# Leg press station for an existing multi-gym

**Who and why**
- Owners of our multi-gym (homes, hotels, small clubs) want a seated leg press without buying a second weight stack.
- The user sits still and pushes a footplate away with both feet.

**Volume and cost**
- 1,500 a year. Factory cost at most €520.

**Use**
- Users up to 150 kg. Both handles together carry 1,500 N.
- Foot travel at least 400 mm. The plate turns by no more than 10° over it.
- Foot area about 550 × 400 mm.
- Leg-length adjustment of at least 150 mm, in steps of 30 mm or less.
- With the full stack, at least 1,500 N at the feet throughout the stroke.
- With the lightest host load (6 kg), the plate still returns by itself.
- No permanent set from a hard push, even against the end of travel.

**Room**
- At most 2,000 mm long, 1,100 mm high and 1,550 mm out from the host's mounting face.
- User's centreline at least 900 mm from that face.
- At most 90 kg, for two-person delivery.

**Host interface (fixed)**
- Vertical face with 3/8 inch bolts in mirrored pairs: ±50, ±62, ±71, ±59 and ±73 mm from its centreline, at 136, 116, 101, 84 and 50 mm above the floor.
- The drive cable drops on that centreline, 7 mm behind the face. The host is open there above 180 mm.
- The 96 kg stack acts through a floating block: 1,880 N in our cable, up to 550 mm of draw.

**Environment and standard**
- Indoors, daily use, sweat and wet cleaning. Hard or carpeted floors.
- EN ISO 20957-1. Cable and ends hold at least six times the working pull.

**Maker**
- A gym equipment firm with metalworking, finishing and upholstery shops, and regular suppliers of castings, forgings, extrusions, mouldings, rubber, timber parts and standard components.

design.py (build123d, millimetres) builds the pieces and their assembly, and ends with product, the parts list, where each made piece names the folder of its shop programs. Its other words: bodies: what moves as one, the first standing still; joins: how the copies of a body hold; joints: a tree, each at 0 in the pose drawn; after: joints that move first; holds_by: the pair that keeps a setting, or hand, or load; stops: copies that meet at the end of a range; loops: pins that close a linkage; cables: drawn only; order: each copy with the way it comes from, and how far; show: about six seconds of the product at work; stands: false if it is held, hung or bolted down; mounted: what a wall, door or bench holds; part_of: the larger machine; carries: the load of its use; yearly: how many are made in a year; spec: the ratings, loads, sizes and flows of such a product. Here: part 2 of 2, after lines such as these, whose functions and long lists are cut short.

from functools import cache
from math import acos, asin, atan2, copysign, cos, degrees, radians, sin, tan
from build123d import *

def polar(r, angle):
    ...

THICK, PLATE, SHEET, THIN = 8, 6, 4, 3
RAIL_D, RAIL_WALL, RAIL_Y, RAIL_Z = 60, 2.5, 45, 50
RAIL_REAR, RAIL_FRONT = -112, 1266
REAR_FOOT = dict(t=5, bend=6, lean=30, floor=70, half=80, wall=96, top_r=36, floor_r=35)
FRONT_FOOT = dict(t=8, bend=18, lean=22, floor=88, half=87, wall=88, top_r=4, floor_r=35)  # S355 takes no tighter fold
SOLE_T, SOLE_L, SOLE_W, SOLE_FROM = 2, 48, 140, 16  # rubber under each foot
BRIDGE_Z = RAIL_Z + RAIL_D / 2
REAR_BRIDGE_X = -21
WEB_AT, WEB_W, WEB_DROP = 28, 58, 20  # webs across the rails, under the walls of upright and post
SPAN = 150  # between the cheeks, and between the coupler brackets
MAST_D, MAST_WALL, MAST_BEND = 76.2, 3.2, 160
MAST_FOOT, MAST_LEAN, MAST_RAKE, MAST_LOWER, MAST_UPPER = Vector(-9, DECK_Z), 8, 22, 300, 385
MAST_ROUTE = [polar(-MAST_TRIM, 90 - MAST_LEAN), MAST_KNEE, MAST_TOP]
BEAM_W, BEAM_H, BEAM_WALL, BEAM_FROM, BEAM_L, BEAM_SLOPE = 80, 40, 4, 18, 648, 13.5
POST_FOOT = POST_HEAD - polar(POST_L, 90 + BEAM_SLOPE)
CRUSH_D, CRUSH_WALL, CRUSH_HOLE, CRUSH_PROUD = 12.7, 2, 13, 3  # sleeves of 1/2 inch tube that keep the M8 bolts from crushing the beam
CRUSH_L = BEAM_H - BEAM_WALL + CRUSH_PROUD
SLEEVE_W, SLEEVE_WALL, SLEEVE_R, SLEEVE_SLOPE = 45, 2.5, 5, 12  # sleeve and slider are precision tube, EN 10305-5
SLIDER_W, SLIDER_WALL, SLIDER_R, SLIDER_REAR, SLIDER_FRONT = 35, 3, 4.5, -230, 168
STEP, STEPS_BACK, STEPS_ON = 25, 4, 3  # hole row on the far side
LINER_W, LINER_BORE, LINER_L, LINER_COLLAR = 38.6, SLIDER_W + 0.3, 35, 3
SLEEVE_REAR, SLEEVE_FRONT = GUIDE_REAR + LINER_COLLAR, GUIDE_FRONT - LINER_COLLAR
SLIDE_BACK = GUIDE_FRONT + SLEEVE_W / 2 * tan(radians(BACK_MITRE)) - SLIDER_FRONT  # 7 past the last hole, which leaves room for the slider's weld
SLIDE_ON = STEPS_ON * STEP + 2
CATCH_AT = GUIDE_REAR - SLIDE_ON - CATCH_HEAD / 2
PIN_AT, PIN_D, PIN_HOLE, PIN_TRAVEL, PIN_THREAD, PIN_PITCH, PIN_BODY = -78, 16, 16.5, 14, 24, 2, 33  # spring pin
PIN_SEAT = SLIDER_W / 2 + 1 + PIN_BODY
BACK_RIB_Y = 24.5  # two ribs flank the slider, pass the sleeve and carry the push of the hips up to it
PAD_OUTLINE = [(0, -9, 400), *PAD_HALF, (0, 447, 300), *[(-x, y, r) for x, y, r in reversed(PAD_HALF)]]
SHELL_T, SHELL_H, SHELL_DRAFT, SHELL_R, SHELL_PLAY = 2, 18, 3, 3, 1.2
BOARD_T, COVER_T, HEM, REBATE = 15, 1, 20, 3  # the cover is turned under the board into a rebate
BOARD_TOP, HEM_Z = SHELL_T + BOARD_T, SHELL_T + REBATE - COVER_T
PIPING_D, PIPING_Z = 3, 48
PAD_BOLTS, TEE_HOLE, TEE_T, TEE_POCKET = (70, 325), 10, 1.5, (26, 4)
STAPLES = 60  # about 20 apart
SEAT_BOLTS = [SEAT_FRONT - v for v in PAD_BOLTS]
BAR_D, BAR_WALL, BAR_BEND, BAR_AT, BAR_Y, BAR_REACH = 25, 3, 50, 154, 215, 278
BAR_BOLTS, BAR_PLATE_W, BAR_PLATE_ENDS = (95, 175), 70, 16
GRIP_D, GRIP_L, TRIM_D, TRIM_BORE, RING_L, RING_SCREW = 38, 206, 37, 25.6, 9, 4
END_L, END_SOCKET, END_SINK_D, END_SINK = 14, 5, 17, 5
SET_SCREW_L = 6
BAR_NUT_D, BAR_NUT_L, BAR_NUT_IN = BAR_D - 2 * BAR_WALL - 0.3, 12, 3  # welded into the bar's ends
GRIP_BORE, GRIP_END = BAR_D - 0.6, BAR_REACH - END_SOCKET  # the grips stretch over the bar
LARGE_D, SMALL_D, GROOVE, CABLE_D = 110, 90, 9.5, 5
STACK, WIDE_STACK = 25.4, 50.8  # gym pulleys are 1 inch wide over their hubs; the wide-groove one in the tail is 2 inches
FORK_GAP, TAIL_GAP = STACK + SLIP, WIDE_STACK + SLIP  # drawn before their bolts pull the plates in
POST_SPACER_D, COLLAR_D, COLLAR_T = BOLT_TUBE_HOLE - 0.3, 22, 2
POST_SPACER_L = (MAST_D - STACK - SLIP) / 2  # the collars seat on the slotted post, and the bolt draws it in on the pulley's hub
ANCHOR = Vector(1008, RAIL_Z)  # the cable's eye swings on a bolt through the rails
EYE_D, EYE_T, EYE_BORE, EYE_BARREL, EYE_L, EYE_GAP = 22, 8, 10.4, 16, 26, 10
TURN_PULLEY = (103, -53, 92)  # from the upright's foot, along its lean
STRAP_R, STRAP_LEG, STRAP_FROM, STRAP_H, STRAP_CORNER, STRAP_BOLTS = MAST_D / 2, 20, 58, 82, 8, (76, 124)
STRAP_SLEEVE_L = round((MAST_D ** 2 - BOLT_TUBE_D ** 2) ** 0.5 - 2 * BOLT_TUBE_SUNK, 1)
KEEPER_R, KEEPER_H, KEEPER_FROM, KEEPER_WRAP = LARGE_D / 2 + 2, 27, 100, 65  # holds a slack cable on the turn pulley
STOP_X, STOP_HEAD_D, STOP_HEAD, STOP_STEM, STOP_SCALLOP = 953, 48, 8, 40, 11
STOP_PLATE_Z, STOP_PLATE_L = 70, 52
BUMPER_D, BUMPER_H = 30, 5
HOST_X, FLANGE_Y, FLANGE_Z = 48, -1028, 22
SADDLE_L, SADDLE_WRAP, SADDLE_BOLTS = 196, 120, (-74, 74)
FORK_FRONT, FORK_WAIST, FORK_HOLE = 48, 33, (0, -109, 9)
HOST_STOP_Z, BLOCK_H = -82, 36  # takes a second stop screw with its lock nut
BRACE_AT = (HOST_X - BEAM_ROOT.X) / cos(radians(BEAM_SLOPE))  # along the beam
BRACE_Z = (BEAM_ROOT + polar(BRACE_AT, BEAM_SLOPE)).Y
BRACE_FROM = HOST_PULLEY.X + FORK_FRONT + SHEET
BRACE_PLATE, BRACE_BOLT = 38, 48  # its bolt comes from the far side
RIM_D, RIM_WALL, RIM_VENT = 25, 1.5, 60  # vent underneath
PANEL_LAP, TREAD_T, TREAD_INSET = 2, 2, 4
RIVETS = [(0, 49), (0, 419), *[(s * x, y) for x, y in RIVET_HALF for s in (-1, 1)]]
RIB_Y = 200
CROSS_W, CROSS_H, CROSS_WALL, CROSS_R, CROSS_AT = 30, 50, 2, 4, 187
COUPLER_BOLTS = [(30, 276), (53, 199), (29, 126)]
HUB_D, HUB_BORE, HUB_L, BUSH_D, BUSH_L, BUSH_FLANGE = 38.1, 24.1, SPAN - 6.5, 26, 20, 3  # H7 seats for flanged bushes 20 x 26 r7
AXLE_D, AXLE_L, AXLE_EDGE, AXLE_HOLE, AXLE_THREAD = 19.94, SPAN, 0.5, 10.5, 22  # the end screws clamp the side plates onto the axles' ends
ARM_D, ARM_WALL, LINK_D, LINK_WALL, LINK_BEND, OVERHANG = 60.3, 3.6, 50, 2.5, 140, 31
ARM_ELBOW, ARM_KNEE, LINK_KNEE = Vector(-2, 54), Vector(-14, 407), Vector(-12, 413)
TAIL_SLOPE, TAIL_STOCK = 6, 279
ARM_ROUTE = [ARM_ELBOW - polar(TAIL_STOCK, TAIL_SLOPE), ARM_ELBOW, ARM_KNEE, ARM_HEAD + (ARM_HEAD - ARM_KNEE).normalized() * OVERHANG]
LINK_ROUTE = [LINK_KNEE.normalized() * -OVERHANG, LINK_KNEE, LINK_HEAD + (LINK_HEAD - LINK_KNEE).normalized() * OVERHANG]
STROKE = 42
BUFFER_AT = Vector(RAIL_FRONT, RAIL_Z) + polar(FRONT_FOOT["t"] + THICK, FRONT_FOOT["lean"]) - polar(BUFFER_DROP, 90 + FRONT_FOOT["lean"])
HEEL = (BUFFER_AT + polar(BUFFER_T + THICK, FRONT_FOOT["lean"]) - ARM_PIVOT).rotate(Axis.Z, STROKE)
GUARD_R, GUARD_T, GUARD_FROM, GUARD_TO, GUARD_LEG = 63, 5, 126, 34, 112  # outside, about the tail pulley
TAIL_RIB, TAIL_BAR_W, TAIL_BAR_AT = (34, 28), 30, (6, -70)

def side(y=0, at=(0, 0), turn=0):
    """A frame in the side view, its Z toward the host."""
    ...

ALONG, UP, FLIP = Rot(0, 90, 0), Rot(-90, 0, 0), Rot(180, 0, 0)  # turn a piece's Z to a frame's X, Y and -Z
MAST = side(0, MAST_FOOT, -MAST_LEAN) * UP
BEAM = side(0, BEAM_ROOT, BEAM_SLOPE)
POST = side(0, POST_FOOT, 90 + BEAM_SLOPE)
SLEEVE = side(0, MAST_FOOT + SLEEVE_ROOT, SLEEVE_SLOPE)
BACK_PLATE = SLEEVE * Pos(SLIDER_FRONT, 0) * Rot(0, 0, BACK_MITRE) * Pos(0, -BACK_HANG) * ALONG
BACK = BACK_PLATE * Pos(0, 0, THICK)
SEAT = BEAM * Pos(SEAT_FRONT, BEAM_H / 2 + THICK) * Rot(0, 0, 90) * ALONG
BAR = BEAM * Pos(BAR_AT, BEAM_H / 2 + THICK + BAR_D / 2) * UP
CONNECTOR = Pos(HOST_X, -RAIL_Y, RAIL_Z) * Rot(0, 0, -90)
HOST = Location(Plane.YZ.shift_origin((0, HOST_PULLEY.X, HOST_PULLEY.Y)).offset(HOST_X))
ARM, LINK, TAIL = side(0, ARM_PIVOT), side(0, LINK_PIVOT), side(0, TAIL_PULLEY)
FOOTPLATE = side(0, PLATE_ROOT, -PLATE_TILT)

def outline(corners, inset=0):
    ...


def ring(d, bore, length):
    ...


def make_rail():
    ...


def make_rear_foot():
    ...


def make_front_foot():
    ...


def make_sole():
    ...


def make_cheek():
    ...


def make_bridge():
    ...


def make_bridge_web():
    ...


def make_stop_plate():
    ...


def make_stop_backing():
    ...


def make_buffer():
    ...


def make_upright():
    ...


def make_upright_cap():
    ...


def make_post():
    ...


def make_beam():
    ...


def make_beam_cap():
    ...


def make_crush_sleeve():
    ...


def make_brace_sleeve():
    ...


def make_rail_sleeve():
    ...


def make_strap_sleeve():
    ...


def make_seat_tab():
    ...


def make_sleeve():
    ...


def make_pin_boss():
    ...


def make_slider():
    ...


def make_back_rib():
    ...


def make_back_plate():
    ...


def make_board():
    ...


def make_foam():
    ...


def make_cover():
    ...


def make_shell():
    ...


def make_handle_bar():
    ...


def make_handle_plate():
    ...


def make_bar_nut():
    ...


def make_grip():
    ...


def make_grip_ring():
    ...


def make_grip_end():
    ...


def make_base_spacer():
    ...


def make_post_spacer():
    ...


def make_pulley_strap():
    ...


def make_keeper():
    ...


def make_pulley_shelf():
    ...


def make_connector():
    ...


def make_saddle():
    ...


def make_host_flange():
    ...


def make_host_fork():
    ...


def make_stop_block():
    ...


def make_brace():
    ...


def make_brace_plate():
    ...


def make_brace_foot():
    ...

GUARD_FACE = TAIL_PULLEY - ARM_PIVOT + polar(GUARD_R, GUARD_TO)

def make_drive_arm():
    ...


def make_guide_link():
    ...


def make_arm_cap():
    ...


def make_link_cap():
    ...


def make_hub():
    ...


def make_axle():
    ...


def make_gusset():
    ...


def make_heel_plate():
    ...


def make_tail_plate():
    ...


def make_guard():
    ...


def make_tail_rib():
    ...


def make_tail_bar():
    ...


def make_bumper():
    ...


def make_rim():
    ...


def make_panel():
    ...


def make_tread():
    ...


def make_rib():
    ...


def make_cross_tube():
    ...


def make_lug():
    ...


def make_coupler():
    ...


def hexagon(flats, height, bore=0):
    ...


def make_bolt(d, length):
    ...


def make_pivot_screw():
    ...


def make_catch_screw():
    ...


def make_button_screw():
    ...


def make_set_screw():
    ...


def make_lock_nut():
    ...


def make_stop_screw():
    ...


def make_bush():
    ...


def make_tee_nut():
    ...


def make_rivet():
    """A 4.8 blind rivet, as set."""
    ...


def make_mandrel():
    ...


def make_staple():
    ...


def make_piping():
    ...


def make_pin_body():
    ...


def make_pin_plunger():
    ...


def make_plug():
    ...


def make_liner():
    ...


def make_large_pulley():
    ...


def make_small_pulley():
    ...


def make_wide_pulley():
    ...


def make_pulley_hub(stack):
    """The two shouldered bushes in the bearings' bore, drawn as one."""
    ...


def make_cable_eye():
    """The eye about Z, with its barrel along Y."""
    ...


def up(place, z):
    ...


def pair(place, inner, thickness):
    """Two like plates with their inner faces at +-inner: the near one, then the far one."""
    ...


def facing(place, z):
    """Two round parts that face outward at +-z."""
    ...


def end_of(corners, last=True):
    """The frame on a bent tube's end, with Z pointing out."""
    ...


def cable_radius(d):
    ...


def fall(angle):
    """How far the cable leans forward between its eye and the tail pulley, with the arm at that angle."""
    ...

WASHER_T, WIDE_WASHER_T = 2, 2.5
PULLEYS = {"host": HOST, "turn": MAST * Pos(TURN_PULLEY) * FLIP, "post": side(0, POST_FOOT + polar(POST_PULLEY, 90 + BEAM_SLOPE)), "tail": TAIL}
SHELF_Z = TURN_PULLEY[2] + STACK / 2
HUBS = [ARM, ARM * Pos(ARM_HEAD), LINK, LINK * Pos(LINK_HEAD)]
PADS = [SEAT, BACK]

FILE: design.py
GRIPS = [BAR * Pos(GRIP_END, y) * Rot(90, 0, 0) * ALONG for y in (-BAR_Y, BAR_Y)]
FEET = [side(0, (RAIL_REAR - (RAIL_Z - SOLE_T) * tan(radians(REAR_FOOT["lean"])), SOLE_T)) * Rot(0, 180, 0),
        side(0, (RAIL_FRONT + (RAIL_Z - SOLE_T) * tan(radians(FRONT_FOOT["lean"])), SOLE_T))]
PIN = SLEEVE * Pos(PIN_AT, 0) * FLIP

STOP_PLATE = Pos(STOP_X, 0, STOP_PLATE_Z)
TAIL_BAR = Pos((TAIL * Pos(TAIL_BAR_AT)).position)
STOP_BLOCK = HOST * Pos(FORK_WAIST - THICK, HOST_STOP_Z) * ALONG
STOPS = [Pos(STOP_X, 0, TAIL_BAR.position.Z - BUMPER_H - STOP_HEAD), up(STOP_BLOCK, THICK + 18)]
EYE = side(0, ANCHOR, -fall(0))
LINERS = [SLEEVE * Pos(SLEEVE_REAR, 0), SLEEVE * Pos(SLEEVE_FRONT, 0) * Rot(0, 0, 180)]
HEEL_PLATE = ARM * Pos(HEEL) * Rot(0, 0, FRONT_FOOT["lean"] + STROKE + 90) * Rot(-90, 0, 0)
BUFFER_PLACE = side(0, BUFFER_AT, FRONT_FOOT["lean"] - 90) * UP
TAIL_TOP = ARM_ELBOW + polar(ARM_D / 2, 90 + TAIL_SLOPE)
RIB_ROOT = TAIL_TOP - polar((TAIL_TOP - GUARD_FACE).dot(polar(1, GUARD_TO)) / cos(radians(GUARD_TO - TAIL_SLOPE)), TAIL_SLOPE)
PANEL = FOOTPLATE * ALONG
STAPLE_LINE = outline(PAD_OUTLINE, HEM / 2 + 1).outer_wire()
STAPLE_ROW = [Pos(0, 0, HEM_Z) * Location(Plane(STAPLE_LINE @ (i / STAPLES), x_dir=STAPLE_LINE % (i / STAPLES), z_dir=(0, 0, -1))) for i in range(STAPLES)]

# M10 through bolts, each with two washers and a lock nut: length, place, and the faces that head and nut clamp
BOLTS = [(55, HOST, FORK_GAP / 2 + SHEET, -FORK_GAP / 2 - SHEET),
         (170, side(0, ANCHOR), RAIL_Y + RAIL_D / 2, -RAIL_Y - RAIL_D / 2),
         (55, PULLEYS["turn"], STACK / 2, -STACK / 2 - PLATE),
         (75, TAIL, TAIL_GAP / 2 + SHEET, -TAIL_GAP / 2 - SHEET),
         (100, PULLEYS["post"], MAST_D / 2 + COLLAR_T, -MAST_D / 2 - COLLAR_T),
         *[(170, side(0, (HOST_X + x, RAIL_Z)), RAIL_Y + RAIL_D / 2 + THIN, -RAIL_Y - RAIL_D / 2) for x in SADDLE_BOLTS],
         *[(100, up(MAST, s) * Rot(90, 0, 0), STRAP_R + THIN, -STRAP_R - THIN) for s in STRAP_BOLTS],
         *[(30, place, SPAN / 2 + PLATE, SPAN / 2 - PLATE) for way in (Location(), FLIP) for x, y in COUPLER_BOLTS for place in [FOOTPLATE * Pos(x, y) * way]]]

# M8 bolts through the seat beam: two for the handles, two for the seat, one for the brace
BEAM_BOLTS = [*[BEAM * Pos(s, -BEAM_H / 2 - CRUSH_PROUD) * UP * FLIP for s in (*BAR_BOLTS, *SEAT_BOLTS)], up(BEAM * Pos(BRACE_AT + BRACE_BOLT, 0) * FLIP, BEAM_W / 2)]


def bolts(length):
    return [up(place, head + WASHER_T) * make_bolt(10, length) for size, place, head, _ in BOLTS if size == length]


def copies(shape, places):
    return [place * shape for place in places]


if __name__ == "__main__":
    sheaves = [PULLEYS["turn"], PULLEYS["post"]]
    rivets = [PANEL * Pos(x, y, -THIN - TREAD_T) * FLIP for x, y in RIVETS]
    pivot_faces = [face for hub in HUBS for face in facing(hub, SPAN / 2 + PLATE)]
    assembly = Compound(children=[
        *copies(make_rail(), [side(y, (0, RAIL_Z)) for y in (-RAIL_Y, RAIL_Y)]),  # Rail
        FEET[0] * make_rear_foot(),  # Rear foot-1
        FEET[1] * make_front_foot(),  # Front foot-1
        *copies(make_sole(), [up(place * UP, -SOLE_T) for place in FEET]),  # Sole
        *copies(make_cheek(), pair(ARM, SPAN / 2, PLATE)),  # Cheek
        *copies(make_bridge(), [side(0, (x, BRIDGE_Z)) for x in (REAR_BRIDGE_X, POST_FOOT.X)]),  # Bridge
        *copies(make_bridge_web(), [Plane.YZ.location * Pos(0, BRIDGE_Z, x + s * WEB_AT - PLATE / 2) for x in (MAST_FOOT.X, POST_FOOT.X) for s in (-1, 1)]),  # Bridge web
        STOP_PLATE * make_stop_plate(),  # Stop plate-1
        up(BUFFER_PLACE, -THICK) * make_stop_backing(),  # Stop backing-1
        BUFFER_PLACE * make_buffer(),  # Buffer-1
        side(0, MAST_FOOT) * make_upright(),  # Upright-1
        side(0, MAST_FOOT) * end_of(MAST_ROUTE) * make_upright_cap(),  # Upright cap-1
        POST * make_post(),  # Seat post-1
        BEAM * make_beam(),  # Seat beam-1
        BEAM * Pos(BEAM_L, 0) * ALONG * make_beam_cap(),  # Beam cap-1
        *copies(make_seat_tab(), [BEAM * Pos(s, BEAM_H / 2) * UP for s in SEAT_BOLTS]),  # Seat tab
        SLEEVE * make_sleeve(),  # Sleeve-1
        up(PIN, SLEEVE_W / 2) * make_pin_boss(),  # Pin boss-1
        *copies(make_liner(), LINERS),  # Liner
        SLEEVE * make_slider(),  # Slider-1
        SLEEVE * Pos(SLIDER_REAR, 0) * make_plug(),  # Slider plug-1
        BACK_PLATE * make_back_plate(),  # Back plate-1
        *copies(make_back_rib(), pair(BACK_PLATE * Location(Plane((0, 0, 0), (0, 1, 0), (-1, 0, 0))), BACK_RIB_Y, PLATE)),  # Back rib
        up(SLEEVE * Pos(CATCH_AT, 0) * FLIP, SLIDER_W / 2) * make_catch_screw(),  # Catch screw-1
        up(PIN, PIN_SEAT) * make_pin_body(),  # Spring pin body-1
        up(PIN, PIN_SEAT) * make_pin_plunger(),  # Spring pin plunger-1
        *copies(make_shell(), PADS),  # Pad shell
        *copies(make_board(), [up(pad, SHELL_T) for pad in PADS]),  # Pad board
        *copies(make_foam(), PADS),  # Pad foam
        *copies(make_cover(), PADS),  # Pad cover
        *copies(make_piping(), [up(pad, PIPING_Z) for pad in PADS]),  # Piping
        *copies(make_staple(), [pad * place for pad in PADS for place in STAPLE_ROW]),  # Staple
        *copies(make_tee_nut(), [pad * Pos(0, v, BOARD_TOP) for pad in PADS for v in PAD_BOLTS]),  # Tee nut
        BAR * make_handle_bar(),  # Handle bar-1
        BEAM * Pos(0, BEAM_H / 2) * UP * make_handle_plate(),  # Handle plate-1
        *copies(make_grip(), [up(grip, -GRIP_L) for grip in GRIPS]),  # Grip
        *copies(make_grip_ring(), [up(grip, -GRIP_L - RING_L) for grip in GRIPS]),  # Grip ring
        *copies(make_set_screw(), [up(up(grip, -GRIP_L - RING_L / 2) * Rot(90, 0, 0), BAR_D / 2 + SET_SCREW_L) for grip in GRIPS]),  # Set screw
        *copies(make_grip_end(), GRIPS),  # Grip end
        *copies(make_bar_nut(), [up(grip, END_SOCKET - BAR_NUT_IN - BAR_NUT_L) for grip in GRIPS]),  # Bar nut
        *copies(make_button_screw(), [*[up(grip, END_L - END_SINK) for grip in GRIPS], *[BACK_PLATE * Pos(0, v) * FLIP for v in PAD_BOLTS]]),  # Button screw
        HOST * make_small_pulley(),  # Small pulley-1
        HOST * make_pulley_hub(STACK),  # Small pulley hub-1
        *copies(make_large_pulley(), sheaves),  # Large pulley
        *copies(make_pulley_hub(STACK), sheaves),  # Large pulley hub
        TAIL * make_wide_pulley(),  # Wide pulley-1
        TAIL * make_pulley_hub(WIDE_STACK),  # Wide pulley hub-1
        *copies(make_base_spacer(), facing(side(0, ANCHOR), EYE_GAP / 2)),  # Base spacer
        *copies(make_post_spacer(), facing(PULLEYS["post"], MAST_D / 2 - POST_SPACER_L)),  # Post spacer
        up(MAST, STRAP_FROM) * make_pulley_strap(),  # Pulley strap-1
        up(MAST, SHELF_Z) * make_pulley_shelf(),  # Pulley shelf-1
        MAST * Pos(*TURN_PULLEY[:2], SHELF_Z - KEEPER_H / 2) * Rot(0, 0, KEEPER_FROM) * make_keeper(),  # Keeper-1
        EYE * make_cable_eye(),  # Cable eye-1
        CONNECTOR * make_connector(),  # Connector-1
        CONNECTOR * make_saddle(),  # Saddle-1
        side(FLANGE_Y, (HOST_X, FLANGE_Z)) * make_host_flange(),  # Host flange-1
        *copies(make_host_fork(), pair(HOST, FORK_GAP / 2, SHEET)),  # Host fork
        STOP_BLOCK * make_stop_block(),  # Stop block-1
        Pos(HOST_X, BRACE_FROM, BRACE_Z) * Rot(0, 0, 90) * make_brace(),  # Brace-1
        side(BRACE_FROM, (HOST_X, BRACE_Z)) * make_brace_plate(),  # Brace plate-1
        BEAM * Pos(BRACE_AT, 0, BEAM_W / 2) * make_brace_foot(),  # Brace foot-1
        *copies(make_stop_screw(), STOPS),  # Stop screw
        *copies(hexagon(16, 8.4, 10), [up(STOP_PLATE, THICK), up(STOP_BLOCK, THICK)]),  # Stop nut
        ARM * make_drive_arm(),  # Drive arm-1
        ARM * end_of(ARM_ROUTE) * make_arm_cap(),  # Arm cap-1
        *copies(make_gusset(), pair(ARM, ARM_D / 2, PLATE)),  # Gusset
        HEEL_PLATE * make_heel_plate(),  # Heel plate-1
        *copies(make_tail_plate(), pair(TAIL, TAIL_GAP / 2, SHEET)),  # Tail plate
        TAIL * make_guard(),  # Guard-1
        up(ARM * Pos(RIB_ROOT), -PLATE / 2) * make_tail_rib(),  # Tail rib-1
        TAIL_BAR * make_tail_bar(),  # Tail bar-1
        TAIL_BAR * make_bumper(),  # Bumper-1
        LINK * make_guide_link(),  # Guide link-1
        *copies(make_link_cap(), [LINK * end_of(LINK_ROUTE, last) for last in (False, True)]),  # Link cap
        *copies(make_hub(), HUBS),  # Hub
        *copies(make_bush(), [face for hub in HUBS for face in facing(hub, HUB_L / 2)]),  # Bush
        *copies(make_axle(), HUBS),  # Axle
        *copies(ring(30, 10.5, WIDE_WASHER_T), pivot_faces),  # Pivot washer
        *copies(make_pivot_screw(), [up(face, WIDE_WASHER_T) for face in pivot_faces]),  # Pivot screw
        up(PANEL, -THIN) * make_panel(),  # Panel-1
        up(PANEL, RIM_D / 2) * make_rim(),  # Rim-1
        PANEL * Pos(0, CROSS_AT, CROSS_W / 2) * make_cross_tube(),  # Cross tube-1
        *copies(make_rib(), pair(FOOTPLATE, RIB_Y, SHEET)),  # Rib
        *copies(make_lug(), pair(FOOTPLATE, SPAN / 2 - PLATE, PLATE)),  # Lug
        *copies(make_coupler(), pair(FOOTPLATE, SPAN / 2, PLATE)),  # Coupler bracket
        up(PANEL, -THIN - TREAD_T) * make_tread(),  # Tread-1
        *copies(make_rivet(), rivets),  # Rivet
        *copies(make_mandrel(), rivets),  # Rivet mandrel
        *bolts(30),  # Bolt M10x30
        *bolts(55),  # Bolt M10x55
        *bolts(75),  # Bolt M10x75
        *bolts(100),  # Bolt M10x100
        *bolts(170),  # Bolt M10x170
        *copies(ring(20, 10.5, WASHER_T), [up(place, z) for _, place, head, nut in BOLTS for z in (head, nut - WASHER_T)]),  # Washer
        *copies(make_lock_nut(), [up(place, nut - WASHER_T) * FLIP for _, place, _, nut in BOLTS]),  # Lock nut
        *copies(make_crush_sleeve(), [up(place, -CRUSH_L) for place in BEAM_BOLTS[:4]]),  # Crush sleeve
        up(BEAM_BOLTS[4], -BEAM_W) * make_brace_sleeve(),  # Brace sleeve-1
        *copies(make_rail_sleeve(), [up(place, nut) for _, place, _, nut in BOLTS[5:7]]),  # Rail sleeve
        *copies(make_strap_sleeve(), [up(place, -STRAP_SLEEVE_L / 2) for _, place, _, _ in BOLTS[7:9]]),  # Strap sleeve
        *copies(ring(24, 8.4, WASHER_T), BEAM_BOLTS),  # Beam washer
        *copies(make_bolt(8, 55), [up(place, WASHER_T) for place in BEAM_BOLTS[:2]]),  # Bolt M8x55
        *copies(make_bolt(8, 70), [up(place, WASHER_T) for place in BEAM_BOLTS[2:4]]),  # Bolt M8x70
        up(BEAM_BOLTS[4], WASHER_T) * make_bolt(8, 90),  # Bolt M8x90-1
    ])


PAINT, STEEL, STRONG = "#303136 paint", "mild steel S235", "structural steel S355"
LOADED = ["Rail", "Front foot", "Cheek", "Bridge", "Upright", "Seat post", "Seat beam", "Seat tab", "Handle bar", "Handle plate",
          "Drive arm", "Gusset", "Tail plate", "Guard", "Guide link", "Hub", "Panel", "Rib", "Bridge web", "Pulley shelf", "Heel plate", "Stop backing"]
PLAIN = ["Rear foot", "Stop plate", "Upright cap", "Beam cap", "Sleeve", "Pin boss", "Bar nut", "Pulley strap", "Keeper", "Connector", "Saddle", "Host flange", "Host fork", "Stop block",
         "Brace", "Brace plate", "Brace foot", "Arm cap", "Tail rib", "Tail bar", "Link cap", "Rim", "Cross tube", "Lug", "Coupler bracket",
         "Brace sleeve", "Rail sleeve", "Strap sleeve", "Base spacer"]
MADE = {**{name: (STRONG, PAINT) for name in LOADED}, **{name: (STEEL, PAINT) for name in PLAIN},
        **{name: (STRONG, "chrome") for name in ("Slider", "Back plate", "Back rib")},
        **{name: ("rubber NR", "black rubber") for name in ("Sole", "Bumper", "Buffer")},
        "Crush sleeve": (STEEL, "blackened steel"), "Axle": ("hardened shaft steel", "blackened steel"),
        "Post spacer": ("free-cutting steel 11SMnPb30", "blackened steel"),
        "Tread": ("aluminium 5052-H32", "aluminium"), "Grip ring": ("aluminium 6061-T6", "aluminium"), "Grip end": ("aluminium 6061-T6", "aluminium"),
        "Grip": ("rubber EPDM", "black rubber"), "Pad shell": ("ABS", "black plastic"),
        "Pad board": ("plywood", "plywood"), "Pad foam": ("foam", "grey plastic"),
        "Pad cover": ("fabric", "#1b1b1c plastic")}


def thread(male, d, pitch, start, end):
    return [{"male": male, "d": d, "pitch": pitch, "from": [0, 0, start], "to": [0, 0, end]}]


def bought(name, material, finish, grams, **more):
    return {"bought": name, "material": material, "finish": finish, "grams": grams, **more}


SPRING_PIN = "gym pop pin M24x2, hardened pin 16, travel 14, spring 20 to 45 N, side load 10 kN"
SMALL_PULLEY, LARGE_PULLEY = (f"gym cable pulley {d} x {STACK}, glass-filled nylon, ball bearing 6202, hub bushes for M10, load 3.7 kN" for d in (SMALL_D, LARGE_D))
WIDE_PULLEY = f"wide-groove gym cable pulley {LARGE_D} x {WIDE_STACK}, glass-filled nylon, two ball bearings, hub bushes for M10, load 7 kN"
BLIND_RIVET = "blind rivet 4.8 x 10, dome, aluminium, grip 4 to 6"
PIECES = {
    **{name: {"folder": name.lower().replace(" ", "_"), "material": material, "finish": finish} for name, (material, finish) in MADE.items()},
    **{f"Bolt {size}": {"bought": f"ISO4017 {size}", "finish": "blackened steel"} for size in "M10x30 M10x55 M10x75 M10x100 M8x55 M8x70".split()},
    "Bolt M10x170": bought("hexagon bolt DIN 931 M10 x 170, class 8.8", "bolt steel 23MnB4", "blackened steel", 115, threads=thread(True, 10, 1.5, -138, -170)),
    "Bolt M8x90": bought("hexagon bolt DIN 931 M8 x 90, class 8.8", "bolt steel 23MnB4", "blackened steel", 40, threads=thread(True, 8, 1.25, -68, -90)),
    "Washer": {"bought": "ISO7089 M10", "finish": "blackened steel"}, "Lock nut": {"bought": "ISO7040 M10", "finish": "blackened steel"}, "Stop nut": {"bought": "ISO4032 M10"},
    "Pivot screw": {"bought": "ISO4762 M10x25"}, "Catch screw": {"bought": "ISO4762 M5x8"},
    "Button screw": {"bought": "ISO7380 M8x25"}, "Set screw": {"bought": "ISO4026 M4x6"},
    "Small pulley": bought(SMALL_PULLEY, "PA6-GF30", "#2a2a2d plastic", 105), "Small pulley hub": bought(SMALL_PULLEY, "steel", "blackened steel", 30),
    "Large pulley": bought(LARGE_PULLEY, "PA6-GF30", "#2a2a2d plastic", 135), "Large pulley hub": bought(LARGE_PULLEY, "steel", "blackened steel", 30),
    "Wide pulley": bought(WIDE_PULLEY, "PA6-GF30", "#2a2a2d plastic", 230), "Wide pulley hub": bought(WIDE_PULLEY, "steel", "blackened steel", 60),
    "Liner": bought("snap-in telescope bush with collar and crush ribs, for square tube 35 in 45 x 2.5", "acetal (POM)", "black plastic", 17),
    "Pivot washer": bought("large or penny washer ISO7093 M10, 30 x 2.5, blackened steel", "mild steel", "blackened steel", 12),
    "Beam washer": bought("large or penny washer ISO7093 M8, 24 x 2, zinc steel", "mild steel", "zinc steel", 6),
    "Bush": bought("flanged sintered bush 20 x 26 x 20, flange 32 x 3", "sintered bronze SINT-A50, oil-soaked", "bronze", 34),
    "Tee nut": bought("tee nut M8 x 11, four prongs, steel", "mild steel", "zinc steel", 6, threads=thread(False, 8, 1.25, -9.5, TEE_T)),
    "Stop screw": bought("hand screw M10 x 40, flat four-lobed steel head 48", "mild steel", "zinc steel", 120, threads=thread(True, 10, 1.5, 0, -STOP_STEM)),
    "Rivet": bought(BLIND_RIVET, "aluminium AlMg3.5", "aluminium", 0.58, set=True),
    "Rivet mandrel": bought(BLIND_RIVET, "mild steel", "zinc steel", 0.65),
    "Staple": bought("staple 80/10, crown 12.8 x leg 10, upholstery", "zinc steel", "zinc steel", 0.15),
    "Slider plug": bought("ribbed end plug for square tube 35 x 3", "polyethylene", "black plastic", 5),
    "Piping": bought("upholstery piping cord 3 mm", "fabric", "#7a2229 plastic", 8),
    "Cable eye": bought("eye end for M10, swaged on a 5 mm coated 7x19 gym cable with a 4 mm core, rated 1270 kg with its ends", "mild steel", "zinc steel", 38),
    "Spring pin body": bought(SPRING_PIN, "zinc steel", "zinc steel", 100, threads=thread(True, PIN_THREAD, PIN_PITCH, -1, -PIN_BODY)),

    "Spring pin plunger": bought(SPRING_PIN, "steel pin, blackened, with a pa6 knob", "black", 125),
}

def named(piece, *numbers):
    """Copies by name: named("Rail", 1, 2)."""
    return [f"{piece}-{n}" for n in numbers or [1]]


def joined(kind, table):
    return [[a, b, kind] for a, others in table.items() for b in others]


def way(place, z=1):
    """The direction of a frame's Z."""
    return tuple((up(place, z).position - place.position).normalized())


def put(names, place, z=1, travel=60):
    return {"put": names if isinstance(names, list) else [names], "from": way(place, z), "travel": travel}


def group(name, first, *steps):
    return {"group": name, "steps": [{"put": [first]}, *steps]}


def bolt_set(i):
    """Through bolt number i, its two washers and its nut."""
    length = BOLTS[i][0]
    return [f"Bolt M10x{length}-{sum(b[0] == length for b in BOLTS[:i + 1])}", *named("Washer", 2 * i + 1, 2 * i + 2), f"Lock nut-{i + 1}"]


def bolting(*numbers):
    steps = []
    for i in numbers:
        (length, place, _, _), (bolt, under_head, under_nut, nut) = BOLTS[i], bolt_set(i)
        steps += [put(under_head, place, 1, 10), put(bolt, place, 1, length), put(under_nut, place, -1, 20), put(nut, place, -1, 20)]
    return steps


def sheave(name):
    """A pulley's wheel and its hub."""
    size, number = {"host": ("Small", 1), "turn": ("Large", 1), "post": ("Large", 2), "tail": ("Wide", 1)}[name]
    return [f"{size} pulley-{number}", f"{size} pulley hub-{number}"]


def staples(i):
    return named("Staple", *range((i - 1) * STAPLES + 1, i * STAPLES + 1))


def pad_copies(i):
    return [*[f"{piece}-{i}" for piece in ("Pad shell", "Pad board", "Pad foam", "Pad cover", "Piping")], *staples(i), *named("Tee nut", 2 * i - 1, 2 * i)]


def pad_group(i):
    pad = PADS[i - 1]
    return group(f"pad {i}", f"Pad board-{i}", put(named("Tee nut", 2 * i - 1, 2 * i), pad), put(f"Pad foam-{i}", pad),
                 group(f"cover {i}", f"Pad cover-{i}", put(f"Piping-{i}", pad)), put(f"@cover {i}", pad, 1, 80),
                 put(staples(i), pad, -1, 15), put(f"Pad shell-{i}", pad, -1))


def bushing(*hubs):
    bushes = [put(f"Bush-{2 * i - 1 + k}", HUBS[i - 1], z, 25) for i in hubs for k, z in enumerate((1, -1))]
    return [*bushes, put(named("Axle", *hubs), HUBS[0], 1, AXLE_L + 5)]


def pinning(*hubs):
    return [put(f"{piece}-{2 * i - 1 + k}", HUBS[i - 1], z, 30) for i in hubs for k, z in enumerate((1, -1)) for piece in ("Pivot washer", "Pivot screw")]


def wrap(body, place, d, start, end):
    """The cable's lie in a pulley's groove, between two angles."""
    count, turn = 1 + round(abs(end - start) / 60 + 0.5), 90 if end > start else -90
    spots = [place * Pos(polar(cable_radius(d), a)) * Rot(0, 0, a + turn) * ALONG for a in (start + (end - start) * i / (count - 1) for i in range(count))]
    return [[body, tuple(spot.position), way(spot)] for spot in spots]


def hinge(name, on, moves, place, **more):
    return {"name": name, "type": "hinge", "on": on, "moves": moves, "at": tuple(place.position), "axis": way(place, -1), **more}


WORLD, SIDE, AHEAD, TAIL_MOUTH = Location(), side(), side() * ALONG, side(turn=GUARD_FROM + 73) * ALONG
RAILS, FORKS, TAIL_PLATES = named("Rail", 1, 2), named("Host fork", 1, 2), named("Tail plate", 1, 2)
WELDS = {  # MIG
    "Rear foot-1": RAILS, "Front foot-1": [*RAILS, "Cheek-1", "Cheek-2", "Stop backing-1"], "Stop backing-1": ["Cheek-1", "Cheek-2"], "Bridge-1": [*RAILS, "Upright-1"], "Bridge-2": [*RAILS, "Seat post-1"], "Stop plate-1": RAILS,
    **{f"Bridge web-{i}": [*RAILS, f"Bridge-{(i + 1) // 2}"] for i in range(1, 5)}, **{f"Rail-{i}": [*named("Rail sleeve", 1, 2), f"Base spacer-{i}"] for i in (1, 2)},
    "Upright-1": ["Upright cap-1", "Sleeve-1", *named("Strap sleeve", 1, 2)], "Sleeve-1": ["Pin boss-1"],
    "Seat beam-1": ["Upright-1", "Seat post-1", "Beam cap-1", "Seat tab-1", "Seat tab-2", "Brace sleeve-1"],
    "Back plate-1": ["Slider-1", *named("Back rib", 1, 2)], "Handle bar-1": ["Handle plate-1", *named("Bar nut", 1, 2)], "Pulley shelf-1": ["Pulley strap-1", "Keeper-1"],
    "Connector-1": ["Saddle-1", "Host flange-1", *FORKS], "Stop block-1": FORKS, "Brace plate-1": [*FORKS, "Brace-1"], "Brace-1": ["Brace foot-1"],
    "Drive arm-1": ["Arm cap-1", "Hub-2", "Gusset-1", "Gusset-2", "Guard-1", "Tail rib-1"], "Hub-1": named("Gusset", 1, 2), "Guard-1": [*TAIL_PLATES, "Tail rib-1"], "Tail bar-1": TAIL_PLATES,
    "Heel plate-1": named("Gusset", 1, 2), "Guide link-1": [*named("Link cap", 1, 2), *named("Hub", 3, 4)],
    "Panel-1": ["Rim-1", "Cross tube-1", *named("Rib", 1, 2), *named("Lug", 1, 2)], "Cross tube-1": [*named("Rib", 1, 2), *named("Lug", 1, 2)]}
COUPLER_SETS = range(9, len(BOLTS))
ALL_RIVETS = [name for piece in ("Rivet", "Rivet mandrel") for name in named(piece, *range(1, len(RIVETS) + 1))]

CABLE_PER_DEGREE = 11.3
REEVING = [("host", "frame", SMALL_D, 180, 268, 1), ("turn", "frame", LARGE_D, 180, 270, 1), ("post", "frame", LARGE_D, 263, 287, 1),  # wrap angles, and the share that passes
           ("tail", "arm", LARGE_D, 107, -fall(0), 0.5)]
CABLE = [*[point for name, body, d, start, end, _ in REEVING for point in wrap(body, PULLEYS[name], d, start, end)],
         ["eye", tuple((EYE * Pos(0, EYE_L)).position), way(EYE * UP, -1)]]


def pressed(angle):
    """The arm's angle, and how far the cable has turned the eye and each pulley."""
    turns = {f"{name} pulley": copysign(degrees(share * CABLE_PER_DEGREE * angle / cable_radius(d)), start - end) for name, _, d, start, end, share in REEVING}
    return {"press": angle, "eye": fall(angle) - fall(0), **turns}


product = {
    "name": "Leg press attachment for a multi-gym",
    "yearly": 1500,
    "part_of": "multi-gym",
    "pieces": PIECES,
    "bodies": {
        "frame": RAILS,
        "arm": ["Drive arm-1", "Arm cap-1", *named("Gusset", 1, 2), *TAIL_PLATES, "Guard-1", "Tail rib-1", "Tail bar-1", "Bumper-1", *named("Hub", 1, 2), *named("Bush", 1, 2, 3, 4),
                "Heel plate-1", *bolt_set(3), sheave("tail")[1]],
        "link": ["Guide link-1", *named("Link cap", 1, 2), *named("Hub", 3, 4), *named("Bush", 5, 6, 7, 8)],
        "footplate": ["Panel-1", "Rim-1", "Cross tube-1", "Tread-1", *ALL_RIVETS, *[name for piece in ("Rib", "Lug", "Coupler bracket") for name in named(piece, 1, 2)],
                      *named("Axle", 2, 4), *named("Pivot washer", 3, 4, 7, 8), *named("Pivot screw", 3, 4, 7, 8), *[name for i in COUPLER_SETS for name in bolt_set(i)]],
        "backrest": ["Slider-1", "Slider plug-1", "Catch screw-1", "Back plate-1", *named("Back rib", 1, 2), *pad_copies(2), *named("Button screw", 3, 4)],
        "plunger": ["Spring pin plunger-1"],
        "eye": ["Cable eye-1"],
        **{f"{name} pulley": sheave(name)[:1] for name in PULLEYS}},
    "joins": [  # screws without a lock nut are set with thread locker, which isn't listed
        *joined("weld", WELDS),
        *joined("press", {**{f"Hub-{i}": named("Bush", 2 * i - 1, 2 * i) for i in range(1, 5)}, "Handle bar-1": named("Grip", 1, 2), "Slider-1": ["Slider plug-1"],
                          **{f"Pad board-{i}": named("Tee nut", 2 * i - 1, 2 * i) for i in (1, 2)}}),
        *joined("crimp", {f"Rivet-{i}": [f"Rivet mandrel-{i}"] for i in range(1, len(RIVETS) + 1)}),
        *joined("snap", {"Sleeve-1": named("Liner", 1, 2)}),
        *joined("glue", {"Rear foot-1": ["Sole-1"], "Front foot-1": ["Sole-2"], "Stop backing-1": ["Buffer-1"], "Tail bar-1": ["Bumper-1"], **{f"Pad board-{i}": [f"Pad foam-{i}"] for i in (1, 2)}}),
        *joined("sew", {f"Pad cover-{i}": [f"Piping-{i}"] for i in (1, 2)})],
    "joints": [
        hinge("press", "frame", "arm", ARM, range=[0, STROKE]),  # the host's stack draws it back by the cable
        hinge("guide", "frame", "link", LINK),  # guide and tilt follow the arm through the loop
        hinge("tilt", "arm", "footplate", HUBS[1]),
        {"name": "pin", "type": "slide", "on": "frame", "moves": "plunger", "at": tuple(PIN.position), "axis": way(PIN), "range": [0, PIN_TRAVEL]},
        {"name": "backrest", "type": "slide", "on": "frame", "moves": "backrest", "at": tuple(SLEEVE.position), "axis": way(SLEEVE * ALONG),
         "range": [SLIDE_BACK, SLIDE_ON], "after": {"pin": PIN_TRAVEL}, "holds_by": ["Spring pin plunger-1", "Slider-1"]},
        hinge("eye", "frame", "eye", EYE, slack=True, holds_by="load"),  # the cable's pull holds it up
        *[hinge(f"{name} pulley", "arm" if name == "tail" else "frame", f"{name} pulley", place) for name, place in PULLEYS.items()]],
    "loops": [{"between": ["footplate", "link"], "at": tuple(HUBS[3].position), "axis": [0, 1, 0]}],
    "stops": [{"joint": "press", "at": 0, "between": ["Bumper-1", "Stop screw-1"]}, {"joint": "press", "at": STROKE, "between": ["Heel plate-1", "Buffer-1"]},
              {"joint": "backrest", "at": SLIDE_BACK, "between": ["Back plate-1", "Liner-2"]}, {"joint": "backrest", "at": SLIDE_ON, "between": ["Catch screw-1", "Liner-1"]}],
    "cables": [{"d": CABLE_D, "finish": "black plastic", "through": CABLE}],
    "order": [  # each weldment is coated before anything is fitted to it
        {"put": RAILS}, put(named("Rail sleeve", 1, 2), SIDE, -1, 155), put("Base spacer-1", SIDE, 1, 75), put("Base spacer-2", SIDE, -1, 75), put(named("Bridge web", 1, 2, 3, 4), WORLD),
        put("Rear foot-1", AHEAD, -1), put("Front foot-1", AHEAD), put(named("Cheek", 1, 2), AHEAD, 1, 150), put("Stop backing-1", BUFFER_PLACE), put([*named("Bridge", 1, 2), "Stop plate-1"], WORLD),
        put(["Upright-1", "Seat post-1"], WORLD), put("Upright cap-1", WORLD), put(named("Strap sleeve", 1, 2), SIDE, -1, 80),
        put("Seat beam-1", BEAM * ALONG, 1, 600), put("Beam cap-1", BEAM * ALONG), put(named("Seat tab", 1, 2), BEAM * UP), put("Brace sleeve-1", SIDE, -1, 85),
        put("Sleeve-1", SLEEVE * ALONG, -1, 150), put("Pin boss-1", PIN), put(named("Sole", 1, 2), WORLD, -1), put("Buffer-1", BUFFER_PLACE),
        group("connector", "Connector-1", put("Saddle-1", SIDE, -1), put("Host flange-1", SIDE), put(FORKS, WORLD), put("Stop block-1", STOP_BLOCK), put("Brace plate-1", SIDE, -1),
              put("Brace-1", SIDE, -1), put("Brace foot-1", SIDE, -1)),
        put("@connector", SIDE), *bolting(5, 6), put("Beam washer-5", SIDE, -1), put("Bolt M8x90-1", SIDE, -1, 100),
        group("turn bracket", "Pulley shelf-1", put("Keeper-1", MAST, -1), put("Pulley strap-1", MAST * ALONG, -1)), put("@turn bracket", MAST * ALONG, 1, 80), *bolting(7, 8),
        *[step for i, place in enumerate(STOPS, 1) for step in (put(f"Stop nut-{i}", place), put(f"Stop screw-{i}", place))],
        put("Cable eye-1", WORLD), *bolting(1),  # on its cable, which is laid in as each pulley goes on
        put(sheave("host"), SIDE, 1, 100), *bolting(0), put(sheave("turn"), MAST * Rot(0, 0, -45) * ALONG, 1, 100), *bolting(2),
        put(sheave("post"), POST * UP, -1, 110), put("Post spacer-1", SIDE), put("Post spacer-2", SIDE, -1), *bolting(4),
        group("drive arm", "Drive arm-1", put("Arm cap-1", ARM * end_of(ARM_ROUTE)), put("Hub-2", SIDE, 1, SPAN), put("Gusset-1", SIDE), put("Gusset-2", SIDE, -1), put("Hub-1", SIDE, 1, SPAN),
              put("Guard-1", AHEAD, -1), put("Tail rib-1", WORLD), put("Tail plate-1", SIDE), put("Tail plate-2", SIDE, -1), put("Tail bar-1", WORLD, -1),
              put("Heel plate-1", HEEL_PLATE), put("Bumper-1", WORLD, -1), *bushing(1, 2), put(sheave("tail"), TAIL_MOUTH, 1, 120), *bolting(3)),
        put("@drive arm", WORLD, 1, 150), *pinning(1),
        group("guide link", "Guide link-1", put("Link cap-1", WORLD, -1), put("Link cap-2", WORLD), put(named("Hub", 3, 4), SIDE, 1, SPAN), *bushing(3, 4)),
        put("@guide link", AHEAD, 1, 100), *pinning(3),
        group("footplate", "Panel-1", put("Rim-1", PANEL), put("Cross tube-1", PANEL), put([*named("Rib", 1, 2), *named("Lug", 1, 2)], PANEL),
              put("Tread-1", PANEL, -1), put(ALL_RIVETS, PANEL, -1), put(named("Coupler bracket", 1, 2), PANEL), *bolting(*COUPLER_SETS)),
        put("@footplate", PANEL, -1, 200), *pinning(2, 4),
        group("handles", "Handle plate-1", put("Handle bar-1", BAR), put(named("Bar nut", 1, 2), GRIPS[0]), put(named("Grip ring", 1, 2), GRIPS[0], 1, 230),
              put(named("Set screw", 1, 2), BAR, -1), put(named("Grip", 1, 2), GRIPS[0], 1, 220), put(named("Grip end", 1, 2), GRIPS[0]), put(named("Button screw", 1, 2), GRIPS[0])),
        put("@handles", BAR), pad_group(1), put("@pad 1", SEAT), put(named("Crush sleeve", 1, 2, 3, 4), BAR, -1),
        put(named("Beam washer", 1, 2, 3, 4), BAR, -1), put([*named("Bolt M8x55", 1, 2), *named("Bolt M8x70", 1, 2)], BAR, -1, 70),
        *[put(f"Liner-{i}", place * ALONG, -1, LINER_L + 5) for i, place in enumerate(LINERS, 1)],
        group("backrest", "Slider-1", put("Back plate-1", BACK), put(named("Back rib", 1, 2), BACK, -1), put("Slider plug-1", SLEEVE * ALONG, -1), pad_group(2), put("@pad 2", BACK), put(named("Button screw", 3, 4), BACK, -1)),
        put("@backrest", SLEEVE * ALONG, 1, 320), put("Catch screw-1", PIN), put(["Spring pin body-1", "Spring pin plunger-1"], PIN)],
    "show": [{"move": {"pin": PIN_TRAVEL}, "seconds": 0.4}, {"move": {"backrest": -2 * STEP}, "seconds": 0.8}, {"move": {"pin": 0}, "seconds": 0.3},
             *[{"move": pressed(angle), "seconds": 1.2} for angle in (STROKE - 2, 0, STROKE - 2, 0)]],
    "carries": [{"on": ["Pad cover-1"], "newtons": 1500}, {"on": ["Pad cover-2"], "newtons": 2700, "way": way(SLEEVE * ALONG, -1)}, {"on": named("Grip", 1, 2), "newtons": 1500}],
    "stands": False,
    "mounted": ["Host flange-1"],  # bolted to the host's base, while the soles carry it on the floor
    "spec": {"grams": 80000, "loads": [
        {"on": "Tread-1", "newtons": 2400, "way": way(PANEL)},
        {"on": "Pad board-2", "newtons": 2700, "way": way(SLEEVE * ALONG, -1), "at": tuple((BACK * Pos(0, PAD_BOLTS[0], BOARD_TOP)).position)},  # the hips push low on the pad
        {"on": sheave("turn")[1], "newtons": 2670, "way": way(MAST * Rot(0, 0, -45) * ALONG)}]},  # both runs of the cable
}
